**Kick-off: four-rotor crop-spraying drone, 20 litres**

The regional plant-protection service sprays small, steep plots that tractors can't reach, and buys by tender for its district crews. We plan 400 a year.

**Work**
- Carries 20 L (20 kg) of spray. One battery flies the load for 7 minutes and keeps a fifth of its charge.
- Each rotor gives 230 N at peak.
- Sprays 4.5 L/min over a 4 m swath, from lines at up to 3.5 bar. The pilot sets drop size between 100 and 250 µm in flight.
- Weighs 25 kg ready to fill, battery included, so two people can lift it.

**Place**
- Takes off from farm tracks 2.5 m wide, over 100 mm stubble.
- Stands on a 10 degree slope, also while being folded. Survives a full-tank landing at three times its weight.
- Works at 45 °C among pesticides and is rinsed with a hose every evening.

**Transport**
- One person folds it without tools to fit 1.1 × 1.0 × 0.8 m in a pick-up. No single knock may release an arm.

**Given**
- The crews own the batteries: 14 cells, 53.2 V, 22 Ah, 7 kg, 173 × 106 × 254 mm. The pack stands upright, plugs in downward under an overhanging nose, and has an upright groove in each end face.

**Service**
- District mechanics replace a motor, arm, pump or tank with ordinary hand tools.

**Money and shop**
- Works cost is €5,000 without battery, with tooling written off over three years.
- We are a machining and small-moulding firm. We have no composite lay-up and no qualified aluminium welders.

The designer's answer:

**What 20 litres asks of four rotors**

With 25 kg ready to fill and 20 kg of liquid, take-off is 45 kg. My parts add up to about 28.7 kg, so I size for 48.7 kg: 478 N, or 119 N a rotor in hover. Four peaks of 230 N make 920 N, 1.9 times the weight.

Flight time sets the propeller. At 914 mm I expect 30 A a motor in loaded hover, plus 10 A for spray and avionics: 0.8 × 22 Ah × 60 / 130 A = 8.1 minutes. Hover power rises as the diameter falls, so a 762 mm propeller takes a fifth more: 154 A and 6.9 minutes, which fails.

A direct-drive outrunner turns each propeller. It is rated at 4.5 N m and 9 N m peak; I estimate 4.3 N m in hover and 8.4 N m at 230 N. A gearbox would add mass and a wearing part. The lower of two 6001 bearings takes the thrust against a shoulder, and the upper one slides on a wave washer.

**Spreading across a track, folding into a pick-up**

The spray sources should stand far apart, and the track caps the span. Motors 1,320 mm apart across and 980 mm fore and aft give 2,234 mm over the blades, with 66 mm between the front and rear propeller discs.

Arms that fold straight down would need legs longer than the 591 mm from joint face to lamp. Arms that fold flat would meet, since front and rear pairs want the same place beside the body. I roll each hinge 18 degrees about its arm. The front arms then fold back and down, the rear ones forward and up, and each tube rests in a clip on the side rail. A hook-and-loop strap through a window in the clip ties it there. The blades are hinged too, and fold back along the arms.

**An arm joint that opens by hand but not by accident**

Fork and socket turn on an 8 mm pin, and their faces are the open stop. Because of the roll, thrust tries to fold the rear arms: 230 N × sin 18° × 0.553 m = 39 N m. Motor reaction adds 8 N m. The latch stud pulls 49 mm from the pin, so it needs at most 47 / 0.049 = 0.96 kN, before the arm's own weight takes some of that off. An eccentric lever tightens it to 1.1 kN against disc springs, which keep the load steady as parts wear. A plain screw knob would need no springs, but its preload would depend on the hand.

The lever goes past dead centre, and a spring leaf snaps over a pin in it. The leaf must be lifted before the lever moves, so opening takes two separate actions.

The arm is a bought carbon tube, 40 × 36 mm. At the screw holes 230 N × 0.48 m on about 1,630 mm³ gives 68 MPa, even if the socket carried nothing. An aluminium tube of that size would weigh 364 g against 205 g. Four arms save 0.6 kg, which the mass target needs.

**Twenty litres between the rails, the battery behind**

Two 60 × 30 mm box rails, four milled corner blocks, end frames and 3 mm decks make a screwed frame, because we can't weld one. The corner block carries hole patterns for both hinge rolls, so one piece serves all corners, 1,600 a year.

The tank's shoulder lies on the rails and its belly hangs between them with 4 mm clear each side. A battery on top would sit above the rotors and crowd the filler. Behind the tank it balances the liquid: 7 kg × 139 mm against 20 kg × 50 mm. Guides on the rails run in the pack's grooves and lead it onto its socket.

The tank is rotationally moulded HDPE. It resists the chemicals, and its mould works without pressure. A blow mould would have to be paid back over only 1,200 tanks. Threaded inserts are blind and moulded in, so only the three necks are opened.

**Drop size without changing nozzles**

A hydraulic nozzle ties drop size to flow. A spinning disc sets it by speed: d = 3.8/ω × √(σ/ρD). For water on an 80 mm disc, 100 µm takes about 10,900 rpm and 250 µm about 4,400. The motor reaches 16,000. One disc hangs under each front motor, where the downwash carries the spray down.

Throwing off 2.5 L/min at 14,000 rpm takes 0.042 kg/s × 1,466 rad/s × 0.04² m² = 0.1 N m, the motor's full rating. The pump is a bought diaphragm unit of 5 L/min and 3.5 bar.

**Feet for stubble and slopes**

Each side has one bent 22 × 1.5 mm tube with two rubber feet, 428 mm apart across the aircraft. The lowest fitting, under the sump, is 130 mm above ground. A landing at 3 g puts 358 N on each foot. In the front bend that is 358 N × 80 mm / 464 mm³ = 62 MPa.

**Making 400 a year**

Arm joints and motor housings are milled or turned from 6061, and the joints' pins and studs from 42CrMo4, without casting tools. Plates are laser-cut. Small repeated shapes such as blades, tees, caps and shrouds are moulded with draft. The covers are ASA, each moulded in one draw. Rotor and atomiser motors are bought as stator and magnets, and we build the housings.

**Leads through a moving hinge**

Motor leads, signal leads and the 8 mm front hoses pass through the fork beside the pin. Folding draws about 55 mm of hose and up to 40 mm of lead. Three loose turns inside each tube give 68 and 47 mm. The leads plug in at the boards, because a plug at the hinge would lie in the spray. The price is that changing an arm means lifting both covers and both decks, because its power plug is at the rear and its signal plug at the front.

**Building and mending it**

Frame first, then legs, finished arms, atomisers, boards and decks, tank, pump, covers, propellers and battery. Arms, pump and tank are screwed, plugged or pushed in. A motor is screwed on too, but its three phase leads run from the speed controller without a plug. The pump comes off before the tank lifts out.

**Check against the targets**

- 20 L: met, at 21.1 L to the filler's lip. Sprayers keep 5 % free so that nothing slops over the crew: 20 L × 1.05 = 21 L. Shrinkage 0.2 % above plan would use up the last 0.1 L, so the first tanks must be measured, and the top raised if they fall short. A top 13 mm lower would hold just 20 L, with no room to spare.
- 25 kg ready to fill: missed, at about 28.7 kg. I see no cheap way to shed 3.7 kg, so the buyer must say whether crews may lift it without the battery, at 21.7 kg.
- 230 N a rotor: to be tested; my estimate of 8.4 N m is only 7 % below the motor's peak, so if the test needs more, the stator must be longer.
- 7 minutes: to be tested; 8.1 calculated.
- 4.5 L/min, 3.5 bar, drop size and 4 m swath: to be tested. The pump is rated for the flow and pressure. Both discs share one speed signal.
- 2.5 m track: met, 2.23 m.
- 100 mm stubble: met under the body, 130 mm; only the landing gear stands in it.
- 10 degree slope: met when spread, since the feet reach 0.21 m from the middle each way, and even a centre of mass at rotor height needs only 0.5 m × tan 10° = 0.09 m. Missed with only the front arms folded: the centre of mass is then about 41 mm inside the rear feet at 0.39 m height, or 6 degrees. Crews should fold the rear pair first. That order isn't shown to stand yet: those arms swing forward and up, so the margin over the front feet has to be worked out. The rear feet can't reach further back, because the folding atomisers pass 5 mm behind the legs. Ten degrees take 0.39 m × tan 10° = 69 mm, 28 mm more than there is, so a third foot must stand mid-rear, between the atomisers, 40 mm further back to cover errors in my masses. Its clearance and its strength in a 3 g landing have to be worked out.
- Landing at 3 g: to be tested.
- 45 °C: to be tested; I estimate 97 °C in the atomiser winding. In hover each motor socket carries its full steady rating of 30 A inside a boot; if it overheats, a larger connector must replace it.
- Pesticides and daily rinsing: to be tested. Boards are potted and signal plugs sealed. The bays are open and the motor and feed plugs are only shrouded, so a silicone boot closes on each of these plugs, its socket and its lead.
- Folded size: met, about 0.90 × 0.83 × 0.69 m.
- Folding alone without tools: met in layout; lever force, about 45 N, to be tested.
- No release by one knock: met for spread arms, by catch and lever. For folded arms, to be tested with knocks. The rubber catches of their clips aren't enough, since a knock can open what a hand can, so a strap ties each tube to its clip. A 3 g jolt pulls there with 3 kg × 29 m/s² × 0.48 m / 0.157 m = 0.27 kN. The strap overlaps by 40 cm², which I estimate to hold 7 N/cm² or 0.28 kN, and its two strands carry twice that, 0.56 kN.
- Given battery: met for size, as 173 × 106 mm stands in a gap of 284 × 114 mm. The groove, 16 × 6 mm, and the plug's type and place are assumed, and must be checked on a crew's pack before guides and socket are made.
- Hand tools: met for arm, pump and tank. Missed for a motor alone, whose phase leads have no plug; without a soldering iron the whole arm is changed. Each phase lead needs a sealed plug at the motor, and the 18 mm channel that the three share there must be widened. The plugs' size, the slack in the leads and the way to reach them have to be worked out.
- €5,000: not costed; parts, labour and tooling over 1,200 aircraft have to be priced before release. The tank process, shared corner block and uncast joints serve it.

There is no wired stop button. The transmitter disarms the motors, and pulling the battery isolates everything.

**Open points**

Not yet in the model that follows:
- Release waits for the mid-rear foot, sealed phase plugs, the costing and the buyer's word on weight.

design.py (build123d, millimetres) builds the pieces and their assembly, and ends with product, the parts list, where each made piece names the folder of its shop programs. Its other words: bodies: what moves as one, the first standing still; joins: how the copies of a body hold; joints: a tree, each at 0 in the pose drawn; stops: copies that meet at the end of a range; cables: drawn only; order: each copy with the way it comes from, and how far; show: about six seconds of the product at work; bends: pressed aside as the other moves; limbs: a latch, tab or flap that bends as part of its piece; carries: the load of its use; yearly: how many are made in a year; spec: the ratings, loads, sizes and flows of such a product; drives: what moves each axis; tools: tool points with their payload; balances: it walks, flies, swims or balances. Part 1 of 5:

FILE: design.py
"""Crop-spraying quadcopter, 20 litres: four folding arms, a drop-in tank and two spinning-disc atomisers."""

import functools
import math

from build123d import *


def sin(angle):
    return math.sin(math.radians(angle))


def cos(angle):
    return math.cos(math.radians(angle))


def tan(angle):
    return math.tan(math.radians(angle))


# ---------------------------------------------------------------- sizes

# Metric screws
PITCH = {3: 0.5, 4: 0.7, 5: 0.8, 6: 1}
CLEAR = {3: 3.4, 4: 4.5, 5: 5.5, 6: 6.6}
TAPPING_D, TAPPING_PILOT, TIGHT_M3, TIGHT_M4 = 2.9, 2.3, 3.2, 4.1
DRAFT, SHUT_OFF = 1, 3  # of moulded walls, and of notches where steel shuts on steel

# Layout: the nose is toward -y. Corners as (side, end): front right, front left, rear right, rear left.
CORNERS = [(1, -1), (-1, -1), (1, 1), (-1, 1)]
CORNER_NAMES = ["front right", "front left", "rear right", "rear left"]
ARM_Z, MOTOR_X, MOTOR_Y, ARM_ANGLE = 400, 660, 490, 30
ROTOR_ANGLES, BLADE_LAGS = [29, 143, 132, 63], [-1, 0, -3, 2, -2, 2, -5, 2]
ROTOR_HANDS = [-1, 1, 1, -1]  # 1: counter-clockwise from above
TUBE_D, TUBE_WALL = 40, 2

RAIL_W, RAIL_H, RAIL_WALL, RAIL_R, RAIL_X, RAIL_END = 30, 60, 2.5, 1, 172, 165
RAIL_SCREWS = [(y, z) for y in (131, 154) for z in (-16, 16)]
TONGUE_T, TONGUE_H, TONGUE_END, RAIL_NUT_D, RAIL_NUT_L = 8, 53, 122, 6, 10
BLOCK_H, BLOCK_INNER_X, BLOCK_INNER_Y, BLOCK_OUTER_Y = 54.6, 112, 195, 246
BLOCK_VOID, BLOCK_VOID_D, BLOCK_BORE_L, BLOCK_THREAD = (135, 221), 16, 50, 11
WEB_T, WEB_HALF, WEB_SCREW_X, WEB_SCREW_Z = 4, 136, 123, 14
WEB_WINDOWS, WEB_WINDOW_H = [(-86, 46), (0, 106), (86, 46)], 42
DECK_T, DECK_INNER_Y, DECK_OUTER_Y = 3, 205, 304
DECK_TOP, FLOOR_TOP = ARM_Z + BLOCK_H / 2 + DECK_T, ARM_Z - BLOCK_H / 2
FLOOR_BOTTOM, RAIL_TOP = FLOOR_TOP - DECK_T, ARM_Z + RAIL_H / 2
DECK_SLOT_X, DECK_SLOT_Y, DECK_SLOT = 48, 268, (56, 14)

# Arm hinge. Own axes: x along the arm from the joint face, y toward the fold, z along the pin.
HINGE_TO_MOTOR, HINGE_ROLL = 523, 18
FOLD = 180 - math.degrees(math.atan(1 / (tan(ARM_ANGLE) * cos(HINGE_ROLL))))  # the tube then lies along the rail
PIVOT, PIN_D, PIN_PLAY, PIN_HEAD_D, PIN_HEAD_H, HINGE_PIN_THREAD = (-30, 22), 8, 0.06, 13, 2.5, 14
FORK_L, FORK_H, FORK_SIDE, FORK_LUG_R, FORK_BORE = 47, 42, 23, 8, 24
FORK_SPIGOT_D, FORK_SPIGOT_L, FORK_GRIP, FORK_COUNTERBORE = 29, 3, 20, 9
FORK_SCREWS = [(y, z) for y in (-12, 12) for z in (-14.5, 14.5)]
FORK_DOWEL, FORK_DOWEL_AT, FORK_DOWEL_OUT = (3, 10), (-19.5, 17.5), 4  # sets the hinge's roll
FORK_WINDOW = (20, 16)  # lets the leads bend close round the pin, and keeps them from between the joint's faces
HINGE_WASHER = (8.4, 16, 1.6)
EAR_GAP, EAR_R, SOCKET_H = FORK_H + 2 * HINGE_WASHER[2] + 0.3, 10, 59
SLEEVE_D, SLEEVE_END, SOCKET_HEAD, SOCKET_BORE, TUBE_SEAT = 46, 53, 26, 30, 4
CHEEK_Y, CHEEK_START, SOCKET_SIDE = 26, -20, PIVOT[1] + EAR_R
SOCKET_TAPER, SLIT_START, CLAMP_SLIT, CLAMP_LUG_H, SOCKET_SCREW_X, SOCKET_SCREW_Y = 10, 10, 3, 19, (33, 46), 27.5
GRID_X, GRID_Z, GRID_POCKET = (-14, -4, 6, 16), (-14, 14), (7, 10, 3)
# Two screws in ribs of the sleeve reach through the tube's wall: they level the motor, and the tube can neither turn nor pull out.
TUBE_PIN_X, TUBE_PIN_SEAT, SOCKET_RIB_W, SOCKET_RIB_TOP = 39.5, 25.5, 10, 26.5

# Latch: a stud swings from the fork into the socket's lugs, and an eccentric lever draws it tight against disc springs.
ANCHOR, LEVER_AT, LUG_Y, LUG_H = (-16, -29.5), (18.5, -34.5), -37.5, 30
CAM_R, CAM_THROW, CAM_PAST = 8, 3.5, 9.5
CAM_AT = (LEVER_AT[0] - CAM_THROW * cos(CAM_PAST), LEVER_AT[1] - CAM_THROW * sin(CAM_PAST))
CAM_SEAT = CAM_AT[0] - CAM_R
STUD_ANGLE = math.degrees(math.atan2(LEVER_AT[1] - ANCHOR[1], LEVER_AT[0] - ANCHOR[0]))
LATCH_SPRING, LATCH_SPRING_H, LATCH_SPRING_SEAT, LATCH_GAP = (4.2, 12, 1.8), 4.05, 3, 0.2  # one nest's bore, outside and thickness; both nests are 4.4 high when free
STUD_SPAN, STUD_AF, STUD_HEX, STUD_THREAD, STUD_SLOT, SPRING_SLOT, LATCH_PIN_L = math.dist(ANCHOR, LEVER_AT), 7, (PIN_D / 2 + LATCH_GAP, 24), 9, 9, 13, 40
LEVER_L, LEVER_W, LEVER_TAIL_W, LEVER_OPEN, STUD_OPEN = 84, 29, 13, 78, 26
LEVER_BRIDGE, LEVER_WAIST, FINE_PITCH = 4.4, (22, 47), 0.5
LEVER_STOP = (2.5 - LEVER_BRIDGE * cos(LEVER_OPEN + STUD_ANGLE)) / sin(LEVER_OPEN + STUD_ANGLE)
STUD_BED = ANCHOR[1] - ANCHOR[0] * tan(STUD_ANGLE) + STUD_AF / 2 / cos(STUD_ANGLE)
STUD_STOP = ANCHOR[1] + (LATCH_SPRING_SEAT + LATCH_SPRING_H + 3.6) * sin(STUD_OPEN - STUD_ANGLE) + 3.5 * cos(STUD_OPEN - STUD_ANGLE)  # under the head of the springs' screw
# Safety catch: a leaf under the arm that snaps over a pin in the shut lever
CATCH_T, CATCH_W, CATCH_R, CATCH_SLOPE, CATCH_ROOT, CATCH_KNEE, CATCH_TOE, CATCH_RAMP, CATCH_OPEN = 0.5, 12, 2, 30, 6, -8, -40, 8, 6.5
CATCH_PIN, CATCH_PIN_AT, CATCH_PIN_OUT, CATCH_WINDOW, CATCH_Z = (4, 12), (TUBE_PIN_X - LEVER_AT[0], 1), 3, (5, 6.5, 1.5), LEVER_W / 2 + 0.5
CATCH_WINDOW_Y = LEVER_AT[1] + CATCH_PIN_AT[1] + (CATCH_WINDOW[1] - CATCH_WINDOW[0]) / 2

# Clips that hold the folded arms
CLIP_Y, CLIP_W, CLIP_WALL, CLIP_FOOT_W, CLIP_FOOT_T = 45, 20, 3, 44, 4
CLIP_TURN, CLIP_SCREW_Y, CLIP_SCREW_Z = -9, 56, 16
PAD_D, PAD_L, PAD_AT = 6, 18, (7.5, -21.6)  # the rubber catch in the clip's mouth

# Motor pod. Own axes: origin on the tube's axis under the motor, x outward along the arm, z up.
TUBE_END, TUBE_SLOT_X, TUBE_SLOT = 45, -141, (30, 17)
MOUNT_TOP, MOUNT_UNDER, MOUNT_HALF, MOUNT_NECK, MOUNT_TAIL, MOUNT_RING_R, MOUNT_RING_END = 37, 24, 38, 14, -65, 24, -36
MOUNT_FOOT, MOUNT_SLIT, MOUNT_SCREW_X, MOUNT_SCREW_Z = -33, 2, (-29, -2, 26), -27.5
MOUNT_WINDOWS, MOUNT_WINDOW_H, BAND_SCREW_X = [(15, 18), (-16.5, 19)], 32, -0.5
MOUNT_POCKET_D, MOUNT_POCKET_Z, MOUNT_CHANNEL = 56, 27, 18
MOTOR_SCREWS = [(x, y) for x in (-20, 20) for y in (-30, 30)]
BOX_SCREWS, BOX_THREAD = [(x, y) for x in (-13, 13) for y in (-9, 9)], 9
TAB_SCREWS, TAB_T, TAB_END = [(-58, -16), (-58, 16)], 5, -50
CASE_X, CASE_Z, CASE_HALF, CASE_STEP_Z = (-172, -66), (22, 54), 23, 33
CASE_POCKET, CASE_CEILING, CASE_FIN_PITCH, CASE_FIN_GAP, CASE_FIN_H, CASE_FINS = (84, 30), 45, 6, 3, 6, 14
CASE_MID, CLINCH_NUT = sum(CASE_X) / 2, (4.2, 0.9, 6.3, 1.5)  # M3: shank and body, each across and high
CASE_SCREWS = [(CASE_MID + x, y) for x in (-47.5, 47.5) for y in (-14.5, 14.5)]
SADDLE_X, SADDLE_W, SADDLE_T, SADDLE_TOP, SADDLE_WINDOW = -116.5, 57, 2, 32, 31
SADDLE_SCREW_X, SADDLE_SCREW_Z, SADDLE_WINDOW_TOP, SADDLE_NOTCH = (-22.5, 22.5), 27, 8, (33, 18, 4)
LENS_R, LENS_L, LENS_WALL, LENS_SLOT, LENS_TONGUE, LENS_SCREW_X = 24, 23, 2, 19, 12, 39

# Motor
BIG_BEARING, SMALL_BEARING = (12, 17.1, 28, 8), (5, 6.9, 11, 5)  # 6001-2RS and 685-2RS, both with C3 clearance: bore, inner ring, outside, width
RACE = (16, 3)  # the inner ring's groove, across and high
BEARING_PRESS, SPINDLE_PRESS = 0.01, 0.006  # on the diameter: seats N7, shafts k5
BASE_SEAT_R, SEAT_R = ((bearing[2] - BEARING_PRESS) / 2 for bearing in (BIG_BEARING, SMALL_BEARING))
SHAFT_R, SPINDLE_R = (BIG_BEARING[0] + BEARING_PRESS) / 2, (SMALL_BEARING[0] + SPINDLE_PRESS) / 2
BELL_BORE = 12
# The lower bearing takes the thrust. Nose, inner rings and spacer are clamped solid; the upper outer ring slides, on a wave washer.
FLOAT_SEAT_R, BEARING_SPRING, SHAFT_SHORT = (BIG_BEARING[2] + 0.03) / 2, (22, 27.5, 1), 0.3
BASE_D, BASE_Z, BASE_HUB_TOP, BASE_BOTTOM = 84, (MOUNT_TOP, 43), 68, 35.5
BEARING_SPACER = (12.1, 16, BASE_HUB_TOP - BASE_BOTTOM - 2 * BIG_BEARING[3])
SHAFT_END, FLOAT_SEAT_Z = BASE_BOTTOM + SHAFT_SHORT, BASE_HUB_TOP - BIG_BEARING[3] - BEARING_SPRING[2]
BASE_BORE, BASE_HOLE_R, BASE_HOLE_D, BASE_NOTCH, BASE_NOTCH_R = 24, 21.5, 10, 14, 32
BASE_AIR_HOLES = [(BASE_HOLE_R * cos(a), BASE_HOLE_R * sin(a)) for a in range(0, 360, 60)]
STATOR_BORE, STATOR_D, STATOR_Z, STATOR_SLOTS, MAGNETS = 60, 96, (47, 67), 36, 42
MAGNET_T = 1.6  # N42SH; the steel ring round them carries their flux from pole to pole
BELL_D, RING_BORE, RING_Z, BELL_TOP, BELL_LID_Z, BELL_BOSS_D = 104, 100.2, (44, 71), 80, 76, 56
BELL_VENTS, BELL_VENT_W, BELL_RIM_BORE, BELL_NOSE_D = 20, 10, 95, 16
SHAFT_HEAD_D, SHAFT_HEAD_H, SHAFT_THREAD, RETAINER_D, RETAINER_T = 18, 2.5, 10, 16, 2

# Propeller
BLADE_PIVOT, ROOT_R, ROOT_T, ROOT_L, BUSH_D, BUSH_BORE = 36, 15, 10, 24, 10, 6.2
HUB_TOP, HUB_EAR_T, HUB_EAR, HUB_BLOCK, HUB_BLOCK_H, HUB_POCKET_Z = 89, 4, (30, 52), 17, 9, 86
HUB_SCREWS = [(x, y) for x in (-9, 9) for y in (-21, 21)]
ROOT_RIB, ROOT_WEB, BLADE_WASHER, BUSH_PLAY = 2.5, 4, (10.2, 27, 1), 0.25
BLADE_SPRING, SPRING_GAP = (10.5, 26), 0.9  # a washer with one wave, 2 high when free and 0.5 when solid, drawn as fitted; the bush sets its gap
BLADE_Z = HUB_TOP + BLADE_WASHER[2] + ROOT_T / 2
STRAP_Z, STRAP_T = BLADE_Z + ROOT_T / 2 + BLADE_WASHER[2] + SPRING_GAP, 5
BLADE_SWING = math.degrees(math.atan2(ROOT_R, HUB_BLOCK - BLADE_PIVOT) - math.asin(ROOT_R / math.hypot(ROOT_R, HUB_BLOCK - BLADE_PIVOT)))
BLADE_EDGE = 1  # a blunt land on both edges
# Blade sections: distance from the pivot, leading edge, trailing edge, height, pitch angle, thickness, thickness at the edges.
# The root runs out in a cove into a shank of its own width, without a step. The shank cones upward, so that the spinning blade's pull takes most of the lift's bending off it.
SHANK_T, SHANK_COVE, ROOT_POCKET_X = 5.8, 18, (10.5, 19)
SHANK_ROWS = [(ROOT_L, ROOT_R, -ROOT_R, 0, 0, SHANK_T, SHANK_T), (29, 15, -15.7, 0, 2, 5.7, 5.4), (36, 15.4, -19, 0, 8, 5.5, 3.8), (48, 17, -26, 0.5, 15, 5.5, 1.7)]
AEROFOIL_ROWS = [(70, 19, -34, 1, 19, 5.5), (100, 21, -39, 1.5, 19, 5.2), (140, 20, -39, 2, 16, 5), (190, 17, -36, 2, 13, 4.5), (240, 15, -31, 1, 11, 4),
                 (290, 13, -26, -1, 9, 3.5), (340, 12, -20, -4, 8, 3), (380, 11, -15, -7.5, 7, 2.5), (405, 8, -12, -10.5, 6, 2), (421, 2, -9, -13, 6, 1.6)]
BLADE_ROWS = SHANK_ROWS + [(*row, BLADE_EDGE) for row in AEROFOIL_ROWS]

# Atomiser, in the pod's axes
DRIVER_BOX, BOX_WALL, BOX_BOTTOM, BOX_NOTCH, BOX_PILOT_L = (46, 38), 2.5, -58, 6, 10
FLANGE_SCREWS, FLANGE_T, FLANGE_EAR_D = [(x, y) for x in (-20, 20) for y in (-17, 17)], 4, 8
STALK_D, STALK_BORE, STALK_END, STALK_SCREW_Z = 20, 14, -133, -127
CONE_TOP, CONE_COLLAR_D, CONE_RECESS_Z, CONE_LEAD_R, CONE_SCREW_Z = -122, 26, -140.5, 9.8, -141
CONE_LEAD_D, CONE_LEAD_L, CONE_COUNTERBORE, SHAFT_WAY = 4, 8, 6.5, 9
LEAD_SLEEVE = (2.4, CONE_LEAD_D, 7)  # stretched over the motor's lead
CONE_ROOF_Z, CONE_DRAIN_D, CONE_DRAIN_FALL, CONE_SEAT_R = -141.5, 2, 9, (SMALL_BEARING[2] + 0.03) / 2
BODY_D, BODY_BORE, BODY_Z, BODY_THREAD = 39, 28, (-173, -145), 7.5
BODY_SCREW_R, BODY_GROOVES, BODY_GROOVE_W, BODY_GROOVE_DEPTH = 16.5, (-150, -154, -158, -162, -166), 2, 3.5
BODY_SCREWS = [(BODY_SCREW_R * cos(a), BODY_SCREW_R * sin(a)) for a in (45, 135, 225, 315)]
SPIN_BEARING_Z, SPIN_STATOR_Z, SPIN_ROTOR_D, SPIN_SEAL = (-168, -147), (-162.5, -147.5), 18, (5, 12, 4)
# The stack fills the room between the bearings; its coils' ends lie in a ring groove round each bearing
SPIN_COIL, SPIN_COIL_R, SPIN_COIL_END, SPIN_SLOTS = (2.4, 5.6), 10.9, 2.2, 9
COIL_GROOVE_D, COIL_GROOVE_W, COIL_GROOVE_Z = BODY_BORE - 2, 6, (SPIN_STATOR_Z[0] - 3, SPIN_STATOR_Z[1] + 3)
FEED_Z, FEED_BORE, FEED_PORT_R, FEED_LUG_D, FEED_CHANNEL = (-180, BODY_Z[0]), 14, 27, 14, (4, 2.5)
SHROUD_D, SHROUD_Z, SHROUD_WALL = (64, 80), (-187, FEED_Z[0]), 2.5  # its rim ends above the disc's vanes, clear of the spray
DISC_D, DISC_Z, DISC_T, DISC_HUB_D, DISC_HUB_TOP, DISC_VANES = 80, -190, 2, 9, -185, 24
DISC_BORE, DISC_WASHER, DISC_COLLAR = 4.15, (4.3, 9, 0.8), (4, DISC_HUB_D, 3)
SPINDLE_NOSE_R, SPINDLE_SHOULDER = 3.97 / 2, DISC_HUB_TOP + DISC_COLLAR[2]
SPINDLE_END, SPINDLE_FLAT, SPINDLE_FLOAT = -199, 1.6, 0.2  # the float, over the upper bearing, keeps the cone's screws from loading the bearings

# Landing gear. The hoop's own axes: x fore and aft, y up its leaning plane from the feet.
LEG_D, LEG_WALL, LEG_BEND_R, LEG_LEAN, LEG_RAKE = 22, 1.5, 50, 10, (18, -3)  # the rear leg rakes as far as the folding atomiser lets it
FOOT_X, FOOT_D, FOOT_BORE, FOOT_L, FOOT_Y = 214, 38, 21, 55, -210
HEEL_GRIP, HEEL_L = 41, 30  # a rear foot, before and under the bend: it ends 40 behind the centre of mass when only the front arms are folded
LEG_Y, HOOP_ENDS, ARCH_Y, ARCH_H = 220, (-309, 234), (-158, 118), 60  # the arch between the feet
HEEL_Y = HOOP_ENDS[1] - LEG_BEND_R * tan(45 - LEG_RAKE[1] / 2)
LEG_DRAIN_D = 3  # under each foot of the hoop, beside its sleeve
LEG_DRAIN_Y = (FOOT_Y + FOOT_L / 2 + LEG_DRAIN_D, HEEL_Y - HEEL_GRIP - LEG_DRAIN_D)
LEG_X = FOOT_X - (FLOOR_BOTTOM - FOOT_D / 2) * tan(LEG_LEAN)
LEG_SEAT, LEG_SOCKET_L, LEG_SOCKET_D, LEG_FLANGE_T, LEG_BOLT_AT, LEG_BOLT_SEAT, LEG_RECESS = 8, 48, 29, 4, 32, 15.05, 4
LEG_H = (FLOOR_BOTTOM - FOOT_D / 2) / cos(LEG_LEAN) - LEG_SEAT
LEG_SCREWS = [(-15, -18), (-15, 18), (-34, 0)]
FLANGE_BUSH_D, FLANGE_BUSH_HEAD = 8.5, (11.5, 1)  # the screws clamp the floor through steel bushes, and not through nylon
BLOCK_SCREWS = [(LEG_X + x, LEG_Y + y) for x, y in LEG_SCREWS]
BAR_D, BAR_WALL, BAR_Z, BAR_GAP = 16, 1.5, 173, 16
BAR_H = (BAR_Z - FOOT_D / 2) / cos(LEG_LEAN)
BAR_X, BAR_Y = FOOT_X - BAR_H * sin(LEG_LEAN), [y + BAR_H * tan(rake) for y, rake in zip(HOOP_ENDS, LEG_RAKE)]
TEE_WALL, TEE_L, TEE_REACH, TEE_GAP, TEE_PLAY, TEE_WEB_T, TEE_COVE = 2.5, 45, 50, 0.4, 0.2, 3, 1.3
TEE_SCREWS = [(0, 0, 14.5), (-43, 0, 11.5), (-23, 17, 3.5), (-18, -20, 3.5)]  # place, and height of the seat

# Tank
TANK_Y, TANK_WALL, NECK_WALL, TANK_R, BELLY_R, TANK_COVE = -50, 3.6, 3.9, 8, 11, 2
TANK_TOP, TANK_HALF, TANK_ENDS, TANK_CORNER, TANK_EAVE = 529, 168, (-186, 83), (108, 57), (146, 501)
BELLY_HALF, BELLY_ENDS, BELLY_CORNER, BELLY_WAIST = 138, (-172, 72), 32, 265
BELLY_CHIN, BELLY_BOTTOM, BELLY_SIDE, BELLY_FALL = 236, (-40, 188), 30, 6
TANK_GROOVE_X, TANK_GROOVE_R, TANK_GROOVE_DEPTH = 75, 14, 2.5
# Recesses in the tank's sides: x, middle from TANK_Y, height of the middle, length, height, depth. They run out at the corners, the way the mould draws
TANK_RECESSES = [(BELLY_HALF, y, 325, 90, 90, 2) for y in (-65, 65)] + [(TANK_HALF, 0, RAIL_TOP + 36, 200, 18, 3)]
FILLER_AT, FILLER_TILT, FILLER_D, FILLER_OPEN, FILLER_CAP_H, FILLER_RIBS = (117, TANK_Y, 562), 16, 100, 88, 19, 20
SMALL_NECK_X, SMALL_NECK_D, SMALL_OPEN, VENT_Z, SUMP_Z, SMALL_CAP_H, SMALL_RIBS = -67, 42, 30, 562, 160, 20, 12
CAP_WALL, CAP_SKIRT, CAP_RELIEF, GASKET_T, GASKET_SQUEEZED, BREATHER_D = 3, 5, 5, 3, 2, 4
# Coarse threads with steep flanks: they overlap 1.7, and the play takes up a neck that is 1 % off its size
NECK_PITCH, THREAD_H, THREAD_W, THREAD_FLANK, THREAD_PLAY, THREAD_START, NECK_TURNS, CAP_GROOVE_W = 5, 2.3, 3, 15, 0.6, -3, 2, 2.1
CAP_BORE = THREAD_H + THREAD_PLAY  # of the cap's groove and relief, beyond the neck's radius
FILLER_GASKET, NECK_GASKET = ((d + 2 * CAP_BORE + 0.4, opening + 2.5) for d, opening in ((FILLER_D, FILLER_OPEN), (SMALL_NECK_D, SMALL_OPEN)))
OUTLET_THREAD, OUTLET_PITCH, OUTLET_BOSS_D, OUTLET_BOSS_H = 13.2, 1.337, 20, 4  # G1/4
# Blind inserts are moulded in, and the wall closes over them. Four in the shoulder take screws from under the rails; these float 2.5 in tubes that keep the leads off them
NUT_D, NUT_L, SIDE_NUT_D, SIDE_NUT_L, NUT_FLOOR, NUT_FLANGE = 6, 10, 8, 12, 1.5, 0.6
TANK_BOLT_X, TANK_BOLT_Y, GUARD_TUBE, TANK_WASHER = 151.5, (-100, 0), (10, 12, RAIL_H), (5.3, 20, 1.5)
PUMP_NUTS = [(x, y) for x in (61, 89) for y in (-13, -35)]  # on the sloping chin
SPARE_NUTS = [(x, y) for x in (-59, -86) for y in (-13, -50)]
FRONT_NUT, LEVEL_NUT, LEVEL_AT = (-23, 251), (-14, -26), (-14, -46)
BRACKET_X, BRACKET_Y, BRACKET_T, PUMP_FEET = (40, 114), (-72, 2), 6, (75, 106)
PUMP_SCREWS = [(x, y) for x in PUMP_FEET for y in (-4, -66)]
PUMP_AT, PUMP_PORT_X, PUMP_OUT_Z, PUMP_IN_Z, PUMP_HALF = (0, -180, 180), 26, 22, -8, 24
RISER_LEAN, METER_AT, SPLITTER_Z, HOSE_D, ARM_HOSE_D, PUSH_IN, LEAD_PLUG_L = 17, 56, 314, 12, 8, 10, 22

# Covers, drawn with the nose toward -y
COVER_WALL, COVER_BOTTOM, COVER_SILL, COVER_R = 2.5, 374, 436, 5
COVER_HALF, COVER_FACE_HALF, COVER_FRONT, COVER_CORNER_Y = 168, 142, -316, -257
CANOPY = dict(back=-191, top=(479, 471), rib_top=(495, 489), eave=136)
TAIL_COVER = dict(back=-197, top=(462, 462), rib_top=(472, 472), eave=146)
RIB_FRONT, RIB_HALF, RIB_LEAN = -326, 57, 5.5
EAR_AT, EAR_TOP, EAR_D = (134, -217), 483, 30
COVER_BLEND, BEAD_Y, BEAD_L, BEAD_R, BEAD_H = 4, -268, 26, 5, 0.9
COVER_COVE = 1.3  # half the wall, in the corners at the back wall and the ears; the other side has one wall more
COVER_SCREWS = [(x, y) for x in (-87, 87) for y in (-212, -296)]
COVER_SPACERS, COVER_BOSS_D, COVER_SPOT, TAIL_NOTCH = (35, 25), 8, 0.6, (76, -241)

# Battery and electronics
BATTERY, BATTERY_Y, BATTERY_Z, BATTERY_HANDLE, BATTERY_CHAMFER = (173, 106, 254), 139, 232, 22, 5
BATTERY_GROOVE, BATTERY_FLARE = (16, 6), (44, 14, 40)  # in each end face: width and depth; and at the foot, with the flare's height
CRADLE_T, CRADLE_R, CRADLE_HALF, CRADLE_LEAN, CRADLE_Y, CRADLE_LIP, CRADLE_LIP_Y = 2.5, 3, 86, 12, (90, 160), (60, 30), 52.5
CRADLE_REACH, CRADLE_SCREWS, STRAP_X, STRAP_W = RAIL_X - 2, [(152, BATTERY_Y + y) for y in (-13, 13)], 58, 25
CRADLE_FLOOR, CRADLE_FLOOR_WINDOW, CRADLE_WINDOW, CRADLE_WINDOW_R = (160, BATTERY[1] - 8), (110, 50), (40, 130), 12
CRADLE_TAIL_Y, CRADLE_TAIL_SCREWS = 245, [(x, 238) for x in (-20, 20)]
GUIDE_T, GUIDE_W, GUIDE_PLAY = 5, 42, 0.3
SOCKET_Y, SOCKET_SCREW_SPAN, DECK_LEAD_HOLE, DECK_DRIVER_D = 221, 60, (46, 18), 16
BLADE_TIE, BLADE_TIE_X = (BAR_D, 26, 20), (-105, -75, -45, -15, 15, 45, 75, 105)  # wound on the rear crossbar in flight; folded, one goes round each arm and its two blades, and one ties each tube to its clip
BOARD_Y, BOARD_T, POWER_BOARD_T, BOARD_SPACER = 277, 1.6, 3, 6
BOARD_SCREWS = [(x, y) for x in (-17, 17) for y in (-20, 20)]
POWER_BOARD, SIGNAL_BOARD = (0, 4, 90, 58), (0, 0, 128, 52)  # middle, length and width
MOTOR_SOCKETS = [(27, 12, 0), (-27, 12, 180), (27, -12, 0), (-27, -12, 180)]  # x, y, way of the mouth
TERMINALS, FEED_SOCKET, AVIONICS_SOCKET = [(-12, -5), (12, -5)], (-6, 28), (6, 27)
POWER_FUSES, POWER_CAPACITORS = [(-28, 28), (28, 28)], [(-7, 11), (7, 11)]
# The signal board lies turned round: its -x is the aircraft's right.
LOAD_SOCKETS = [(-34, -17), (34, -17), (50, -17)]  # right atomiser, left atomiser, pump
SIGNAL_SOCKETS = [(-42, 18), (42, 18), (-28, 18), (28, 18), (-56, 18), (-56, -17)]  # the controllers in the order of CORNERS, flowmeter, level sensor
BUS_SOCKET, SPRAY_SOCKET, INLET_SOCKET = (7, 17), (-7, 17), (0, -16)  # the flight controller's leads have six and four ways, and each fits one socket only
SIGNAL_FUSES, SIGNAL_CAPACITORS = [(-21, -4), (21, -4), (37, 3)], [(0, 0)]
FUSE_BODY, FUSE_PITCH, CAPACITOR_D = (22, 5.5), 26, 10
POTTING_Z, POTTING_EDGE, POTTING_WELL = (-2.5, 9), 1, 7  # from the board's underside; a well is kept free at each screw
PUMP_DRIVER_AT, PUMP_DRIVER_SPAN, FLOOR_SLOT, FLOOR_HOLE_X, FLOOR_HOLE_D, RISER_Y = (-42, -238), 22, (44, 16), 85, 14, -222
AVIONICS = dict(controller=(0, -235), antenna=(0, -290), receiver=(-84, -254), power=(79, -254), hub=(116, -254))


# ---------------------------------------------------------------- sketches and features

LOW = (Align.CENTER, Align.CENTER, Align.MIN)


def outline(corners, on=Plane.XY):
    """A face through corners (x, y), or (x, y, radius) where one is rounded."""
    if sum(a[0] * b[1] - a[1] * b[0] for a, b in zip(corners, corners[1:] + corners[:1])) < 0:
        corners = corners[::-1]
    points, ends = [Vector(c[0], c[1]) for c in corners], []
    for k, corner in enumerate(corners):
        here = points[k]
        back, ahead = (points[k - 1] - here).normalized(), (points[(k + 1) % len(points)] - here).normalized()
        radius, half = corner[2] if len(corner) > 2 else 0, back.get_angle(ahead) / 2
        reach = radius / tan(half)
        ends.append((here + back * reach, here + (back + ahead).normalized() * (radius / sin(half) - radius) if radius else None, here + ahead * reach))
    edges = []
    for (start, middle, end), (following, _, _) in zip(ends, ends[1:] + ends[:1]):
        if middle is not None:
            edges.append(Edge.make_three_point_arc(start, middle, end))
        if (following - end).length > 1e-6:
            edges.append(Edge.make_line(end, following))
    return on * Face(Wire(edges))


def folded(corners, thickness, radius, on=Plane.XY):
    """The section of a bent sheet, whose metal lies to the left of a line through corners."""
    points = [Vector(corner) for corner in corners]
    ways = [(b - a).normalized() for a, b in zip(points, points[1:])]
    near, far = [], []
    for point, come, go in zip(points, ways[:1] + ways, ways + ways[-1:]):
        turn = come.cross(go).Z
        other = point + Vector(0, 0, 1).cross(come + go).normalized() * thickness / cos(come.get_angle(go) / 2)
        near.append((point.X, point.Y, radius + thickness * (turn > 0) if turn else 0))
        far.append((other.X, other.Y, radius + thickness * (turn < 0) if turn else 0))
    return outline(near + far[::-1], on)


def panel(x, y, width, height, radius=0, on=Plane.XY):
    """A rectangle about (x, y)."""
    return outline([(x + a * width / 2, y + b * height / 2, radius) for a, b in ((-1, -1), (1, -1), (1, 1), (-1, 1))], on)


def disc(x, y, d, on=Plane.XY):
    return on * (Pos(x, y) * Face(Wire.make_circle(d / 2)))


def both_sides(half):
    """Corners on the +x side, completed by their mirror images."""
    return half + [(-c[0], *c[1:]) for c in reversed(half)]


def level(z):
    return Plane.XY.offset(z)


def block(x, y, z, radius=0, mode=Mode.ADD):
    """A box between the limits given, with its upright edges rounded."""
    extrude(panel(sum(x) / 2, sum(y) / 2, x[1] - x[0], y[1] - y[0], radius, level(z[0])), z[1] - z[0], mode=mode)


def turned(profile, at=Location(), mode=Mode.ADD):
    """Revolves (radius, height) corners about the z axis of a place."""
    revolve(at * outline(profile, Plane.XZ), Axis(at.position, Plane(at).z_dir), mode=mode)


def peg(at, way, d, length, mode=Mode.ADD):
    with Locations(Plane(at, z_dir=way)):
        Cylinder(d / 2, length, align=LOW, mode=mode)


def hole(at, way, d, depth):
    peg(at, way, d, depth, Mode.SUBTRACT)


def tapped(at, way, d, depth):
    """A blind thread, with its core hole three pitches deeper."""
    hole(at, way, d, depth)
    hole(at, way, d - PITCH[d], depth + 3 * PITCH[d])


def lead_in(at, way, d, size=0.5):
    with Locations(Plane(at, z_dir=way)):
        Cone(d / 2 + size, d / 2, size, align=LOW, mode=Mode.SUBTRACT)


def facet(point, normal):
    return Vector(point), Vector(normal).normalized()


def facet_through(a, b, c):
    """The plane through three points, facing away from the middle of the aircraft."""
    normal = (Vector(b) - Vector(a)).cross(Vector(c) - Vector(a))
    return facet(a, normal if normal.dot(Vector(a) - Vector(0, 0, ARM_Z)) > 0 else -normal)


def paired(facets):
    return facets + [facet((-p.X, p.Y, p.Z), (-n.X, n.Y, n.Z)) for p, n in facets]


def faceted(facets, radius, inset=0):
    """The body inside some planes with all its edges rounded; with inset, the room inside a wall of that thickness."""
    core = Solid.make_box(2000, 2000, 2000, Plane((-1000, -1000, -600)))
    for point, normal in facets:
        core = core.split(Plane(point - normal * radius, z_dir=normal), Keep.BOTTOM)
    return core.offset_3d([], radius - inset, kind=Kind.ARC)


def place(origin, z, x=None):
    return Location(Plane(origin, x_dir=x, z_dir=z))


def spot(at, *point):
    """Where a point of a place lies."""
    return (at * Pos(*point)).position


def heading(at, *way):
    return spot(at, *way) - at.position


# ---------------------------------------------------------------- the corners' own axes

UP, DOWN = (0, 0, 1), (0, 0, -1)
ALONG = [Vector(side * cos(ARM_ANGLE), end * sin(ARM_ANGLE), 0) for side, end in CORNERS]
ACROSS = [Vector(side * sin(ARM_ANGLE), -end * cos(ARM_ANGLE), 0) for side, end in CORNERS]
PODS = [place((side * MOTOR_X, end * MOTOR_Y, ARM_Z), UP, along) for (side, end), along in zip(CORNERS, ALONG)]
# The hinges are rolled about the arms: the front arms fold back and down, the rear ones forward and up.
HINGES = [place(pod.position - along * HINGE_TO_MOTOR, along.cross(across * cos(HINGE_ROLL) + Vector(0, 0, end * sin(HINGE_ROLL))), along)
          for pod, along, across, (side, end) in zip(PODS, ALONG, ACROSS, CORNERS)]
FOLDED = [hinge * Pos(*PIVOT) * Rot(0, 0, FOLD) * Pos(-PIVOT[0], -PIVOT[1]) for hinge in HINGES]
SEAT = spot(HINGES[2], -FORK_L, 0, 0) - Vector(0, 0, ARM_Z)  # where the rear right fork bears on its corner block
FOLDED_X = FOLDED[2].position.X


def on_seat(across, roll=0, height=0):
    """A point of the corner block's slanted face."""
    return SEAT + ACROSS[2] * (across * cos(roll) - height * sin(roll)) + Vector(0, 0, across * sin(roll) + height * cos(roll))


def clip_place(k):
    side, end = CORNERS[k]
    way = heading(FOLDED[k], 1, 0, 0)
    centre = FOLDED[k].position + way * ((end * CLIP_Y - FOLDED[k].position.Y) / way.Y)
    toward_rail = Vector(0, way.Z, -way.Y) * (1 if -way.Y * end < 0 else -1)
    return place(centre, Vector(side, 0, 0).cross(toward_rail), (side, 0, 0))


CLIPS = [clip_place(k) for k in range(4)]
CLIP_BACK, CLIP_PAD = RAIL_X - FOLDED_X, Rot(0, 0, CLIP_TURN) * Pos(*PAD_AT)
CLIP_SCREWS = [clip * Pos(CLIP_BACK + CLIP_FOOT_T, CLIP_SCREW_Y, z) * Rot(0, 90, 0) for clip in CLIPS for z in (-CLIP_SCREW_Z, CLIP_SCREW_Z)]
CHIN = place((0, BELLY_ENDS[0], BELLY_CHIN), (0, -1, -1), (1, 0, 0))
FILLER = Pos(FILLER_AT) * Rot(0, FILLER_TILT, 0)
VENT = Pos(SMALL_NECK_X, TANK_Y, VENT_Z)
SUMP = Pos(SMALL_NECK_X, TANK_Y, SUMP_Z) * Rot(180, 0, 0)


# ---------------------------------------------------------------- frame

def rail_holes(side):
    """(place, way, diameter) of each hole through a wall of a side rail."""
    outer, inward, middle = side * RAIL_W / 2, (-side, 0, 0), side * (RAIL_X - RAIL_W / 2)
    holes = [((outer, end * y, z), inward, CLEAR[5]) for end in (-1, 1) for y, z in RAIL_SCREWS]
    holes += [((outer, s.position.Y, s.position.Z - ARM_Z), inward, RAIL_NUT_D) for s in CLIP_SCREWS if s.position.X * side > 0]
    holes += [((side * TANK_BOLT_X - middle, y, up * RAIL_H / 2), (0, 0, -up), GUARD_TUBE[1] + 0.1) for y in TANK_BOLT_Y for up in (1, -1)]
    return holes + [((side * x - middle, y, RAIL_H / 2), DOWN, RAIL_NUT_D) for x, y in CRADLE_SCREWS]


def make_rail(side):
    with BuildPart() as rail:
        extrude(panel(0, 0, RAIL_W, RAIL_H, RAIL_R, Plane.XZ), RAIL_END, both=True)
        Box(RAIL_W - 2 * RAIL_WALL, 2 * RAIL_END, RAIL_H - 2 * RAIL_WALL, mode=Mode.SUBTRACT)
        for at, way, d in rail_holes(side):
            hole(at, way, d, RAIL_WALL)
    return rail.part


def make_guard_tube():
    bore, outside, length = GUARD_TUBE
    with BuildPart() as tube:
        extrude(disc(0, 0, outside) - disc(0, 0, bore), length)
    return tube.part


def block_section():
    """The corner block's extruded section, where it lies at the rear right."""
    tongue, nose = RAIL_X - RAIL_WALL, on_seat(20)
    heel = on_seat((SEAT.Y - BLOCK_OUTER_Y) / cos(ARM_ANGLE))
    return outline([(tongue - TONGUE_T, TONGUE_END, 2), (tongue, TONGUE_END, 2), (tongue, RAIL_END), (RAIL_X, RAIL_END), (RAIL_X, 180, 3),
                    (nose.X, nose.Y, 1), (heel.X, heel.Y, 2), (BLOCK_INNER_X, BLOCK_OUTER_Y, 2), (BLOCK_INNER_X, 213, 8),
                    (130, BLOCK_INNER_Y, 8), (151, BLOCK_INNER_Y, 4), (tongue - TONGUE_T, 177, 10)]) - disc(*BLOCK_VOID, BLOCK_VOID_D)


def make_corner_block():
    """Joins rail, end frame and decks. It has the fork's screw holes for both rolls, so one piece serves all four corners."""
    inward = -ALONG[2]
    with BuildPart() as corner:
        extrude(block_section(), BLOCK_H / 2, both=True)
        for up in (-1, 1):  # the tongue bears on the rail's outer wall only, 1 clear of its top and bottom
            block((RAIL_X - RAIL_W, RAIL_X), (TONGUE_END, RAIL_END), sorted((up * TONGUE_H / 2, up * BLOCK_H / 2)), mode=Mode.SUBTRACT)
        hole(SEAT, inward, FORK_BORE, BLOCK_BORE_L)
        hole(SEAT, inward, FORK_SPIGOT_D, FORK_SPIGOT_L + 0.5)
        lead_in(SEAT, inward, FORK_SPIGOT_D)
        for roll in (-HINGE_ROLL, HINGE_ROLL):
            for across, height in FORK_SCREWS:
                tapped(on_seat(across, roll, height), inward, 5, BLOCK_THREAD)
            hole(on_seat(FORK_DOWEL_AT[0], roll, -FORK_DOWEL_AT[1]), inward, FORK_DOWEL[0] + 0.1, FORK_DOWEL_OUT + 1)
        for y, z in RAIL_SCREWS:
            hole((RAIL_X - RAIL_WALL, y, z), (-1, 0, 0), 5, TONGUE_T)
        for up in (-1, 1):
            tapped((WEB_SCREW_X, BLOCK_OUTER_Y, up * WEB_SCREW_Z), (0, -1, 0), 5, BLOCK_THREAD)
            for x, y in BLOCK_SCREWS:
                tapped((x, y, up * BLOCK_H / 2), (0, 0, -up), 5, BLOCK_THREAD)
    return corner.part


def make_end_frame():
    with BuildPart() as frame:
        extrude(panel(0, 0, 2 * WEB_HALF, BLOCK_H, 2), WEB_T)
        for x, width in WEB_WINDOWS:
            extrude(panel(x, 0, width, WEB_WINDOW_H, 6), WEB_T, mode=Mode.SUBTRACT)
        with GridLocations(2 * WEB_SCREW_X, 2 * WEB_SCREW_Z, 2, 2):
            Hole(CLEAR[5] / 2)
    return frame.part


def plate_outline():
    """Deck and floor, as they lie at the rear."""
    near, far = on_seat(14), on_seat((SEAT.Y - BLOCK_OUTER_Y) / cos(ARM_ANGLE))
    face = outline(both_sides([(104, DECK_INNER_Y, 10), (120, near.Y, 10), (near.X, near.Y, 2), (far.X, far.Y, 10), (far.X, 272, 10), (128, DECK_OUTER_Y, 8)]))
    return face - [disc(side * x, y, CLEAR[5]) for side in (-1, 1) for x, y in BLOCK_SCREWS]


DECK_THREADS = [(x, -y) for x, y in COVER_SCREWS] + [(side * SOCKET_SCREW_SPAN / 2, SOCKET_Y) for side in (-1, 1)]
FLOOR_THREADS = [(x, BOARD_Y + y) for x, y in BOARD_SCREWS] + [(-PUMP_DRIVER_AT[0] + side * PUMP_DRIVER_SPAN / 2, -PUMP_DRIVER_AT[1]) for side in (-1, 1)]


def make_deck():
    with BuildPart() as deck:
        extrude(plate_outline(), DECK_T)
        for side in (-1, 1):
            extrude(panel(side * DECK_SLOT_X, DECK_SLOT_Y, DECK_SLOT[1], DECK_SLOT[0], DECK_SLOT[1] / 2), DECK_T, mode=Mode.SUBTRACT)
        extrude(panel(0, SOCKET_Y + 2, *DECK_LEAD_HOLE, 4), DECK_T, mode=Mode.SUBTRACT)  # battery leads, under the socket
        with Locations(*[(x, BOARD_Y + y) for x, y in TERMINALS]):
            Hole(DECK_DRIVER_D / 2)  # for the terminals' screws and their driver
        with Locations(*DECK_THREADS):
            Hole(3 / 2)
    return deck.part


def make_floor():
    with BuildPart() as floor:
        extrude(plate_outline(), DECK_T)
        with Locations(*FLOOR_THREADS):
            Hole(3 / 2)
        with Locations(*CRADLE_TAIL_SCREWS):
            Hole(4 / 2)
        extrude(panel(0, -RISER_Y, *FLOOR_SLOT, FLOOR_SLOT[1] / 2), DECK_T, mode=Mode.SUBTRACT)  # hoses
        with Locations((-FLOOR_HOLE_X, -RISER_Y), (FLOOR_HOLE_X, -RISER_Y)):
            Hole(FLOOR_HOLE_D / 2)  # sensor leads
    return floor.part


def make_arm_clip():
    """A ribbed jaw about the folded tube's axis, with a foot on the rail."""
    jaw = [(13, -30, 2), (13, 30, 2), (-8, 32, 8), (-26, 58, 8), (-33, 78, 2), (CLIP_BACK - 0.5, 78), (CLIP_BACK - 0.5, -5), (-24, -30, 4)]
    wall = CLIP_BACK + CLIP_WALL
    pockets = [[(10, 22.3, 1), (10, 27.2, 1), (-9, 29, 1), (-6, 18)], [(-9, 18), (-12, 32.5, 1), (-16.5, 39, 1), (wall, 39, 1), (wall, 16, 1), (-15, 10)],
               [(wall, 42, 1), (-18.5, 42, 1), (-28.8, 57, 2), (wall + 1.5, 74, 0.6), (wall, 74, 0.6)], [(wall, 13, 1), (wall, -4, 1), (-30, -14.5, 1), (-15, -7), (-15, 7)],
               [(-28.4, -17, 1), (-22.3, -27.3, 2), (2.6, -27.8, 0.4), (-0.8, -24.4, 1), (-1, -21), (-14, -10)], [(6.5, -28, 0.6), (11, -28, 0.6), (11, -25.4, 0.6), (8.6, -24.6, 0.6)]]
    with BuildPart() as clip:
        extrude(outline(jaw), CLIP_W / 2, taper=DRAFT)
        for pocket in pockets:
            floor = -1 if pocket is pockets[3] else CLIP_WALL / 2  # the pocket behind the tube is a window, for the strap that ties the arm
            extrude(outline(pocket, level(CLIP_W / 2)), floor - CLIP_W / 2, taper=DRAFT, mode=Mode.SUBTRACT)
        with Locations(Pos(0, 0, CLIP_W / 4)):
            Cone(TUBE_D / 2 + CLIP_WALL, TUBE_D / 2 + CLIP_WALL - CLIP_W / 2 * tan(DRAFT), CLIP_W / 2)
            Cone(TUBE_D / 2, TUBE_D / 2 + CLIP_W / 2 * tan(DRAFT), CLIP_W / 2, mode=Mode.SUBTRACT)
        lip = TUBE_D / 2 + 0.4
        mouth = [(0, -lip), (11, -lip), (25, -25), (25, 26), (7, lip), (0, lip)]
        extrude(Rot(0, 0, CLIP_TURN) * outline(mouth), CLIP_W / 2, taper=-DRAFT, mode=Mode.SUBTRACT)
        with Locations(CLIP_PAD * Pos(0, 0, CLIP_W / 4)):
            Cone(PAD_D / 2 - 0.2, PAD_D / 2 - 0.2 + CLIP_W / 2 * tan(DRAFT), CLIP_W / 2, mode=Mode.SUBTRACT)
        front = CLIP_BACK + CLIP_FOOT_T + CLIP_SCREW_Z * tan(DRAFT / 2)
        extrude(outline([(CLIP_BACK - 1, 44), (front, 44), (front, 68), (CLIP_BACK - 1, 68)]), CLIP_FOOT_W / 2, taper=DRAFT / 2)
        split(bisect_by=Plane.YZ.offset(CLIP_BACK))
        mirror(about=Plane.XY)
        for z in (-CLIP_SCREW_Z, CLIP_SCREW_Z):
            hole((CLIP_BACK, CLIP_SCREW_Y, z), (1, 0, 0), CLEAR[4], CLIP_FOOT_T + 0.1)
    return clip.part


def make_clip_pad():
    with BuildPart() as pad:
        Cylinder(PAD_D / 2, PAD_L)
    return pad.part


# The cradle's underside from front to rear: a lip, the floor, and a leg up to the frame's floor
CRADLE_FOOT = CRADLE_LIP_Y + CRADLE_T * tan(45 - CRADLE_LEAN / 2)
CRADLE_ENDS = [(BATTERY_Y + end * (CRADLE_FOOT + rise * tan(CRADLE_LEAN)), BATTERY_Z - CRADLE_T + rise)
               for end, rise in ((-1, CRADLE_LIP[1]), (-1, 0), (1, 0), (1, FLOOR_BOTTOM - BATTERY_Z))] + [(CRADLE_TAIL_Y, FLOOR_BOTTOM - CRADLE_T)]

def make_battery_cradle():
    """Hangs from the rails, and its rear leg stops it swaying. All four sides lean, and centre the pack's foot."""
    inner, outer, floor = CRADLE_R, CRADLE_R + CRADLE_T, BATTERY_Z - CRADLE_T
    top, mitre = RAIL_TOP + CRADLE_T, CRADLE_T * tan(45 - CRADLE_LEAN / 2)
    knee = CRADLE_HALF + (top - BATTERY_Z) * tan(CRADLE_LEAN)
    hat = both_sides([(CRADLE_HALF, BATTERY_Z, inner), (knee, top, outer), (CRADLE_REACH, top), (CRADLE_REACH, RAIL_TOP), (knee + mitre, RAIL_TOP, inner), (CRADLE_HALF + mitre, floor, outer)])
    with BuildPart() as cradle:
        extrude(outline(hat, Plane.XZ.offset(-CRADLE_Y[1])), CRADLE_Y[1] - CRADLE_Y[0])
        extrude(panel(0, BATTERY_Y, *CRADLE_FLOOR, 0, level(floor)), CRADLE_T)
        extrude(folded(CRADLE_ENDS, CRADLE_T, CRADLE_R, Plane.YZ), CRADLE_LIP[0] / 2, both=True)
        for way in (-1, 1):
            wall = Plane((way * (CRADLE_HALF + knee + mitre) / 2, sum(CRADLE_Y) / 2, (BATTERY_Z + RAIL_TOP) / 2), (0, 1, 0), (way * cos(CRADLE_LEAN), 0, -sin(CRADLE_LEAN)))
            extrude(panel(0, 0, *CRADLE_WINDOW, CRADLE_WINDOW_R, wall), CRADLE_T, both=True, mode=Mode.SUBTRACT)
        extrude(panel(0, BATTERY_Y, *CRADLE_FLOOR_WINDOW, CRADLE_WINDOW_R, level(floor)), CRADLE_T, mode=Mode.SUBTRACT)
        for x, y in CRADLE_SCREWS:
            for way in (-1, 1):
                hole((way * x, y, top), DOWN, CLEAR[4], CRADLE_T)
        for x, y in CRADLE_TAIL_SCREWS:
            hole((x, y, FLOOR_BOTTOM), DOWN, CLEAR[4], CRADLE_T)
    return cradle.part


def make_battery_guide():
    """Lies on a rail, about the pack's middle. Its tongue runs in the pack's groove, leads it onto the socket and takes its side loads."""
    tip, tongue, screw_x = BATTERY[0] / 2 - BATTERY_GROOVE[1] + GUIDE_PLAY, BATTERY_GROOVE[0] / 2 - GUIDE_PLAY, CRADLE_SCREWS[0][0]
    half = [(tip, tongue, 2), (BATTERY[0] / 2 + 4, tongue), (screw_x - 12, GUIDE_W / 2), (screw_x + 9, GUIDE_W / 2, 5)]
    with BuildPart() as guide:
        extrude(outline(half + [(c[0], -c[1], *c[2:]) for c in reversed(half)]), GUIDE_T)
        extrude(outline([(tip + 20, -3.5, 2), (screw_x - 10, -13, 4), (screw_x - 10, 13, 4), (tip + 20, 3.5, 2)]), GUIDE_T, mode=Mode.SUBTRACT)
        with Locations(*[(x, y - BATTERY_Y) for x, y in CRADLE_SCREWS]):
            Hole(CLEAR[4] / 2)
    return guide.part


# ---------------------------------------------------------------- arm hinge and latch

def make_hinge_fork():
    (px, py), r = PIVOT, FORK_LUG_R
    plan = [(0, LUG_Y, 2), (0, 19), (-4, 20), (px + r + 2, 20, 5.5), (px + r - 2, py + r, r - 1), (px - r + 1, py + r, r - 1), (px - r - 2, 18, 5.5), (-FORK_L, 18),
            (-FORK_L, -FORK_SIDE), (-32, -FORK_SIDE, 6), (-23, LUG_Y, 7)]
    with BuildPart() as fork:
        extrude(outline(plan), FORK_H / 2, both=True)
        turned([(0, 0), (FORK_SPIGOT_D / 2 - 0.03, 0), (FORK_SPIGOT_D / 2 - 0.03, FORK_SPIGOT_L), (0, FORK_SPIGOT_L)], place((-FORK_L, 0, 0), (-1, 0, 0)))
        block((-FORK_L, 0), (LUG_Y, STUD_STOP), (-STUD_SLOT / 2, STUD_SLOT / 2), mode=Mode.SUBTRACT)
        extrude(panel(-FORK_L, 0, 2 * (FORK_L + ANCHOR[0] + 5), SPRING_SLOT, 4.2, Plane.XZ.offset(-STUD_STOP)), STUD_STOP - LUG_Y, mode=Mode.SUBTRACT)
        extrude(panel(0, 0, 2 * FORK_WINDOW[0], FORK_WINDOW[1], 6, Plane.XZ), -py - r, mode=Mode.SUBTRACT)
        hole((-FORK_L, *FORK_DOWEL_AT), (1, 0, 0), FORK_DOWEL[0], FORK_DOWEL[1] - FORK_DOWEL_OUT + 0.8)
        hole((-FORK_L, *FORK_DOWEL_AT), (1, 0, 0), FORK_DOWEL[0] - 0.2, FORK_DOWEL[1] - FORK_DOWEL_OUT + 1.5)
        hole((0, 0, 0), (-1, 0, 0), FORK_BORE, FORK_L + FORK_SPIGOT_L)
        lead_in((0, 0, 0), (-1, 0, 0), FORK_BORE, 1)
        for y, z in FORK_SCREWS:
            hole((0, y, z), (-1, 0, 0), CLEAR[5], FORK_L)
            hole((0, y, z), (-1, 0, 0), FORK_COUNTERBORE, FORK_L - FORK_GRIP)
        for at in (PIVOT, ANCHOR):
            hole((*at, -FORK_H / 2), UP, PIN_D, FORK_H)
            for up in (-1, 1):
                lead_in((*at, up * FORK_H / 2), (0, 0, -up), PIN_D, 0.4)
    return fork.part


def make_arm_socket():
    """Clamps the tube; its ears straddle the fork, and its face is the open stop. The cam's seat is hollow toward the outside, so that the cam can't roll off it."""
    (px, py), half, waist = PIVOT, SOCKET_H / 2, SLEEVE_D / 2
    lip = math.degrees(math.asin((CAM_AT[1] - LUG_Y) / CAM_R))
    plan = [(px - EAR_R, SOCKET_SIDE, EAR_R), (px - EAR_R, py - 4.2, EAR_R), (px + py - 4.2, -10, 8), (0, -10), (0, LUG_Y), (CAM_AT[0] - CAM_R * cos(lip), LUG_Y),
            (CAM_SEAT, CAM_AT[1] - CAM_R * tan(lip / 2), CAM_R), (CAM_SEAT, -waist, 3.2), (SOCKET_HEAD, -waist), (SOCKET_HEAD, SOCKET_SIDE)]
    side = [(px - EAR_R, -half), (SOCKET_TAPER, -half), (SOCKET_HEAD, -SOCKET_RIB_TOP), (SOCKET_HEAD, SOCKET_RIB_TOP), (SOCKET_TAPER, half), (px - EAR_R, half)]
    front = [(LUG_Y, -LUG_H / 2), (-waist, -LUG_H / 2, 6.5), (-10, -half), (SOCKET_SIDE, -half), (SOCKET_SIDE, half), (-10, half), (-waist, LUG_H / 2, 6.5), (LUG_Y, LUG_H / 2)]
    with BuildPart() as socket:
        extrude(outline(plan), half, both=True)
        extrude(outline(side, Plane.XZ), 50, both=True, mode=Mode.INTERSECT)
        extrude(outline(front, Plane.YZ), 50, both=True, mode=Mode.INTERSECT)
        with BuildSketch(Plane.YZ.offset(SOCKET_HEAD)):
            Circle(waist)
            add(panel(SOCKET_SIDE / 2, 0, SOCKET_SIDE, CLAMP_LUG_H))
            Rectangle(SOCKET_RIB_W, 2 * SOCKET_RIB_TOP)
            fillet(vertices().filter_by(lambda v: abs(v.Y) > 1 and abs(math.hypot(v.X, v.Y) - waist) < 0.01), 4.2)
        extrude(amount=SLEEVE_END - SOCKET_HEAD)
        extrude(outline([(-50, -EAR_GAP / 2), (CHEEK_Y, -EAR_GAP / 2, 5.5), (CHEEK_Y, EAR_GAP / 2, 5.5), (-50, EAR_GAP / 2)], Plane.YZ), px - EAR_R, mode=Mode.SUBTRACT)
        block((px - EAR_R, CHEEK_START), (0, SOCKET_SIDE), (-EAR_GAP / 2, EAR_GAP / 2), mode=Mode.SUBTRACT)
        block((0, SOCKET_HEAD), (LUG_Y, STUD_BED), (-STUD_SLOT / 2, STUD_SLOT / 2), mode=Mode.SUBTRACT)
        hole((0, 0, 0), (1, 0, 0), SOCKET_BORE, TUBE_SEAT)
        lead_in((0, 0, 0), (1, 0, 0), SOCKET_BORE, 1)
        hole((TUBE_SEAT, 0, 0), (1, 0, 0), TUBE_D, SLEEVE_END)
        lead_in((SLEEVE_END, 0, 0), (-1, 0, 0), TUBE_D)
        extrude(panel(SLEEVE_END, 0, 2 * (SLEEVE_END - SLIT_START), CLAMP_SLIT, CLAMP_SLIT / 2, Plane.XZ.offset(-SOCKET_SIDE)), SOCKET_SIDE - 19, mode=Mode.SUBTRACT)
        for x in GRID_X:
            for z in GRID_Z:
                extrude(panel(x, z, *GRID_POCKET[:2], 2, Plane.XZ.offset(-SOCKET_SIDE)), GRID_POCKET[2], mode=Mode.SUBTRACT)
        for x in SOCKET_SCREW_X:
            hole((x, SOCKET_SCREW_Y, 0), UP, CLEAR[4], CLAMP_LUG_H)
            hole((x, SOCKET_SCREW_Y, 0), DOWN, 4, CLAMP_LUG_H)
        hole((px, py, -half), UP, PIN_D, SOCKET_H)
        for up in (-1, 1):
            lead_in((px, py, up * half), (0, 0, -up), PIN_D, 0.4)
            extrude(panel(TUBE_PIN_X, 0, CATCH_W + 0.4, 2 * SOCKET_RIB_W, 0, level(up * TUBE_PIN_SEAT)), up * 5, mode=Mode.SUBTRACT)  # keys the catch
            hole((TUBE_PIN_X, 0, 0), (0, 0, up), 4, half)
    return socket.part


PIN_R = (PIN_D - PIN_PLAY) / 2
LATCH_PIN = [(0, -LATCH_PIN_L / 2), (PIN_R - 0.5, -LATCH_PIN_L / 2), (PIN_R, 0.5 - LATCH_PIN_L / 2), (PIN_R, LATCH_PIN_L / 2 - 0.5), (PIN_R - 0.5, LATCH_PIN_L / 2), (0, LATCH_PIN_L / 2)]
HINGE_PIN = [(0, PIN_HEAD_H), (PIN_HEAD_D / 2 - 0.5, PIN_HEAD_H), (PIN_HEAD_D / 2, PIN_HEAD_H - 0.5), (PIN_HEAD_D / 2, 0),
             (PIN_R, 0), (PIN_R, 0.3 - SOCKET_H), (PIN_R - 0.3, -SOCKET_H), (0, -SOCKET_H)]


def make_hinge_pin():
    with BuildPart() as pin:
        turned(HINGE_PIN)
        tapped((0, 0, -SOCKET_H), UP, 6, HINGE_PIN_THREAD)
    return pin.part


def make_lever_pin():
    with BuildPart() as pin:
        turned(LATCH_PIN)
        hole((-PIN_D / 2, 0, 0), (1, 0, 0), 5, PIN_D)
    return pin.part


def make_anchor_pin():
    """The stud's screw slides through it, and the disc springs bear on its flat."""
    with BuildPart() as pin:
        turned(LATCH_PIN)
        block((-PIN_D, -LATCH_SPRING_SEAT), (-PIN_D, PIN_D), (-SPRING_SLOT / 2, SPRING_SLOT / 2), mode=Mode.SUBTRACT)
        hole((-PIN_D / 2, 0, 0), (1, 0, 0), TIGHT_M4, PIN_D)
    return pin.part


STUD_END, STUD_NECK, STUD_NECK_R = STUD_SPAN + 5, 2, 1.9


def make_latch_stud():
    """Along z from the pin in the fork. It is turned in the lever's pin, M5 x 0.5, until the shut lever draws it LATCH_GAP off the anchor pin:
    that is the preload. Latched, a flat lies on the bed of the socket's slot and keeps the setting."""
    shoulder = STUD_HEX[1]
    with BuildPart() as stud:
        with BuildSketch(level(STUD_HEX[0])):
            RegularPolygon(STUD_AF / 2, 6, major_radius=False)
        extrude(amount=shoulder - STUD_HEX[0])
        turned([(0, shoulder), (STUD_NECK_R, shoulder), (STUD_NECK_R, shoulder + STUD_NECK), (2.5, shoulder + STUD_NECK), (2.5, STUD_END - 0.5), (2, STUD_END), (0, STUD_END)])
        tapped((0, 0, STUD_HEX[0]), UP, 4, STUD_THREAD)
    return stud.part


def lever_face(on=Plane.XY):
    half = [(-12, -LEVER_W / 2), (LEVER_WAIST[0], -LEVER_W / 2, 10), (LEVER_WAIST[1], -LEVER_TAIL_W / 2, 20), (LEVER_L + 1, -LEVER_TAIL_W / 2)]
    return outline(half + [(c[0], -c[1], *c[2:]) for c in reversed(half)], on)
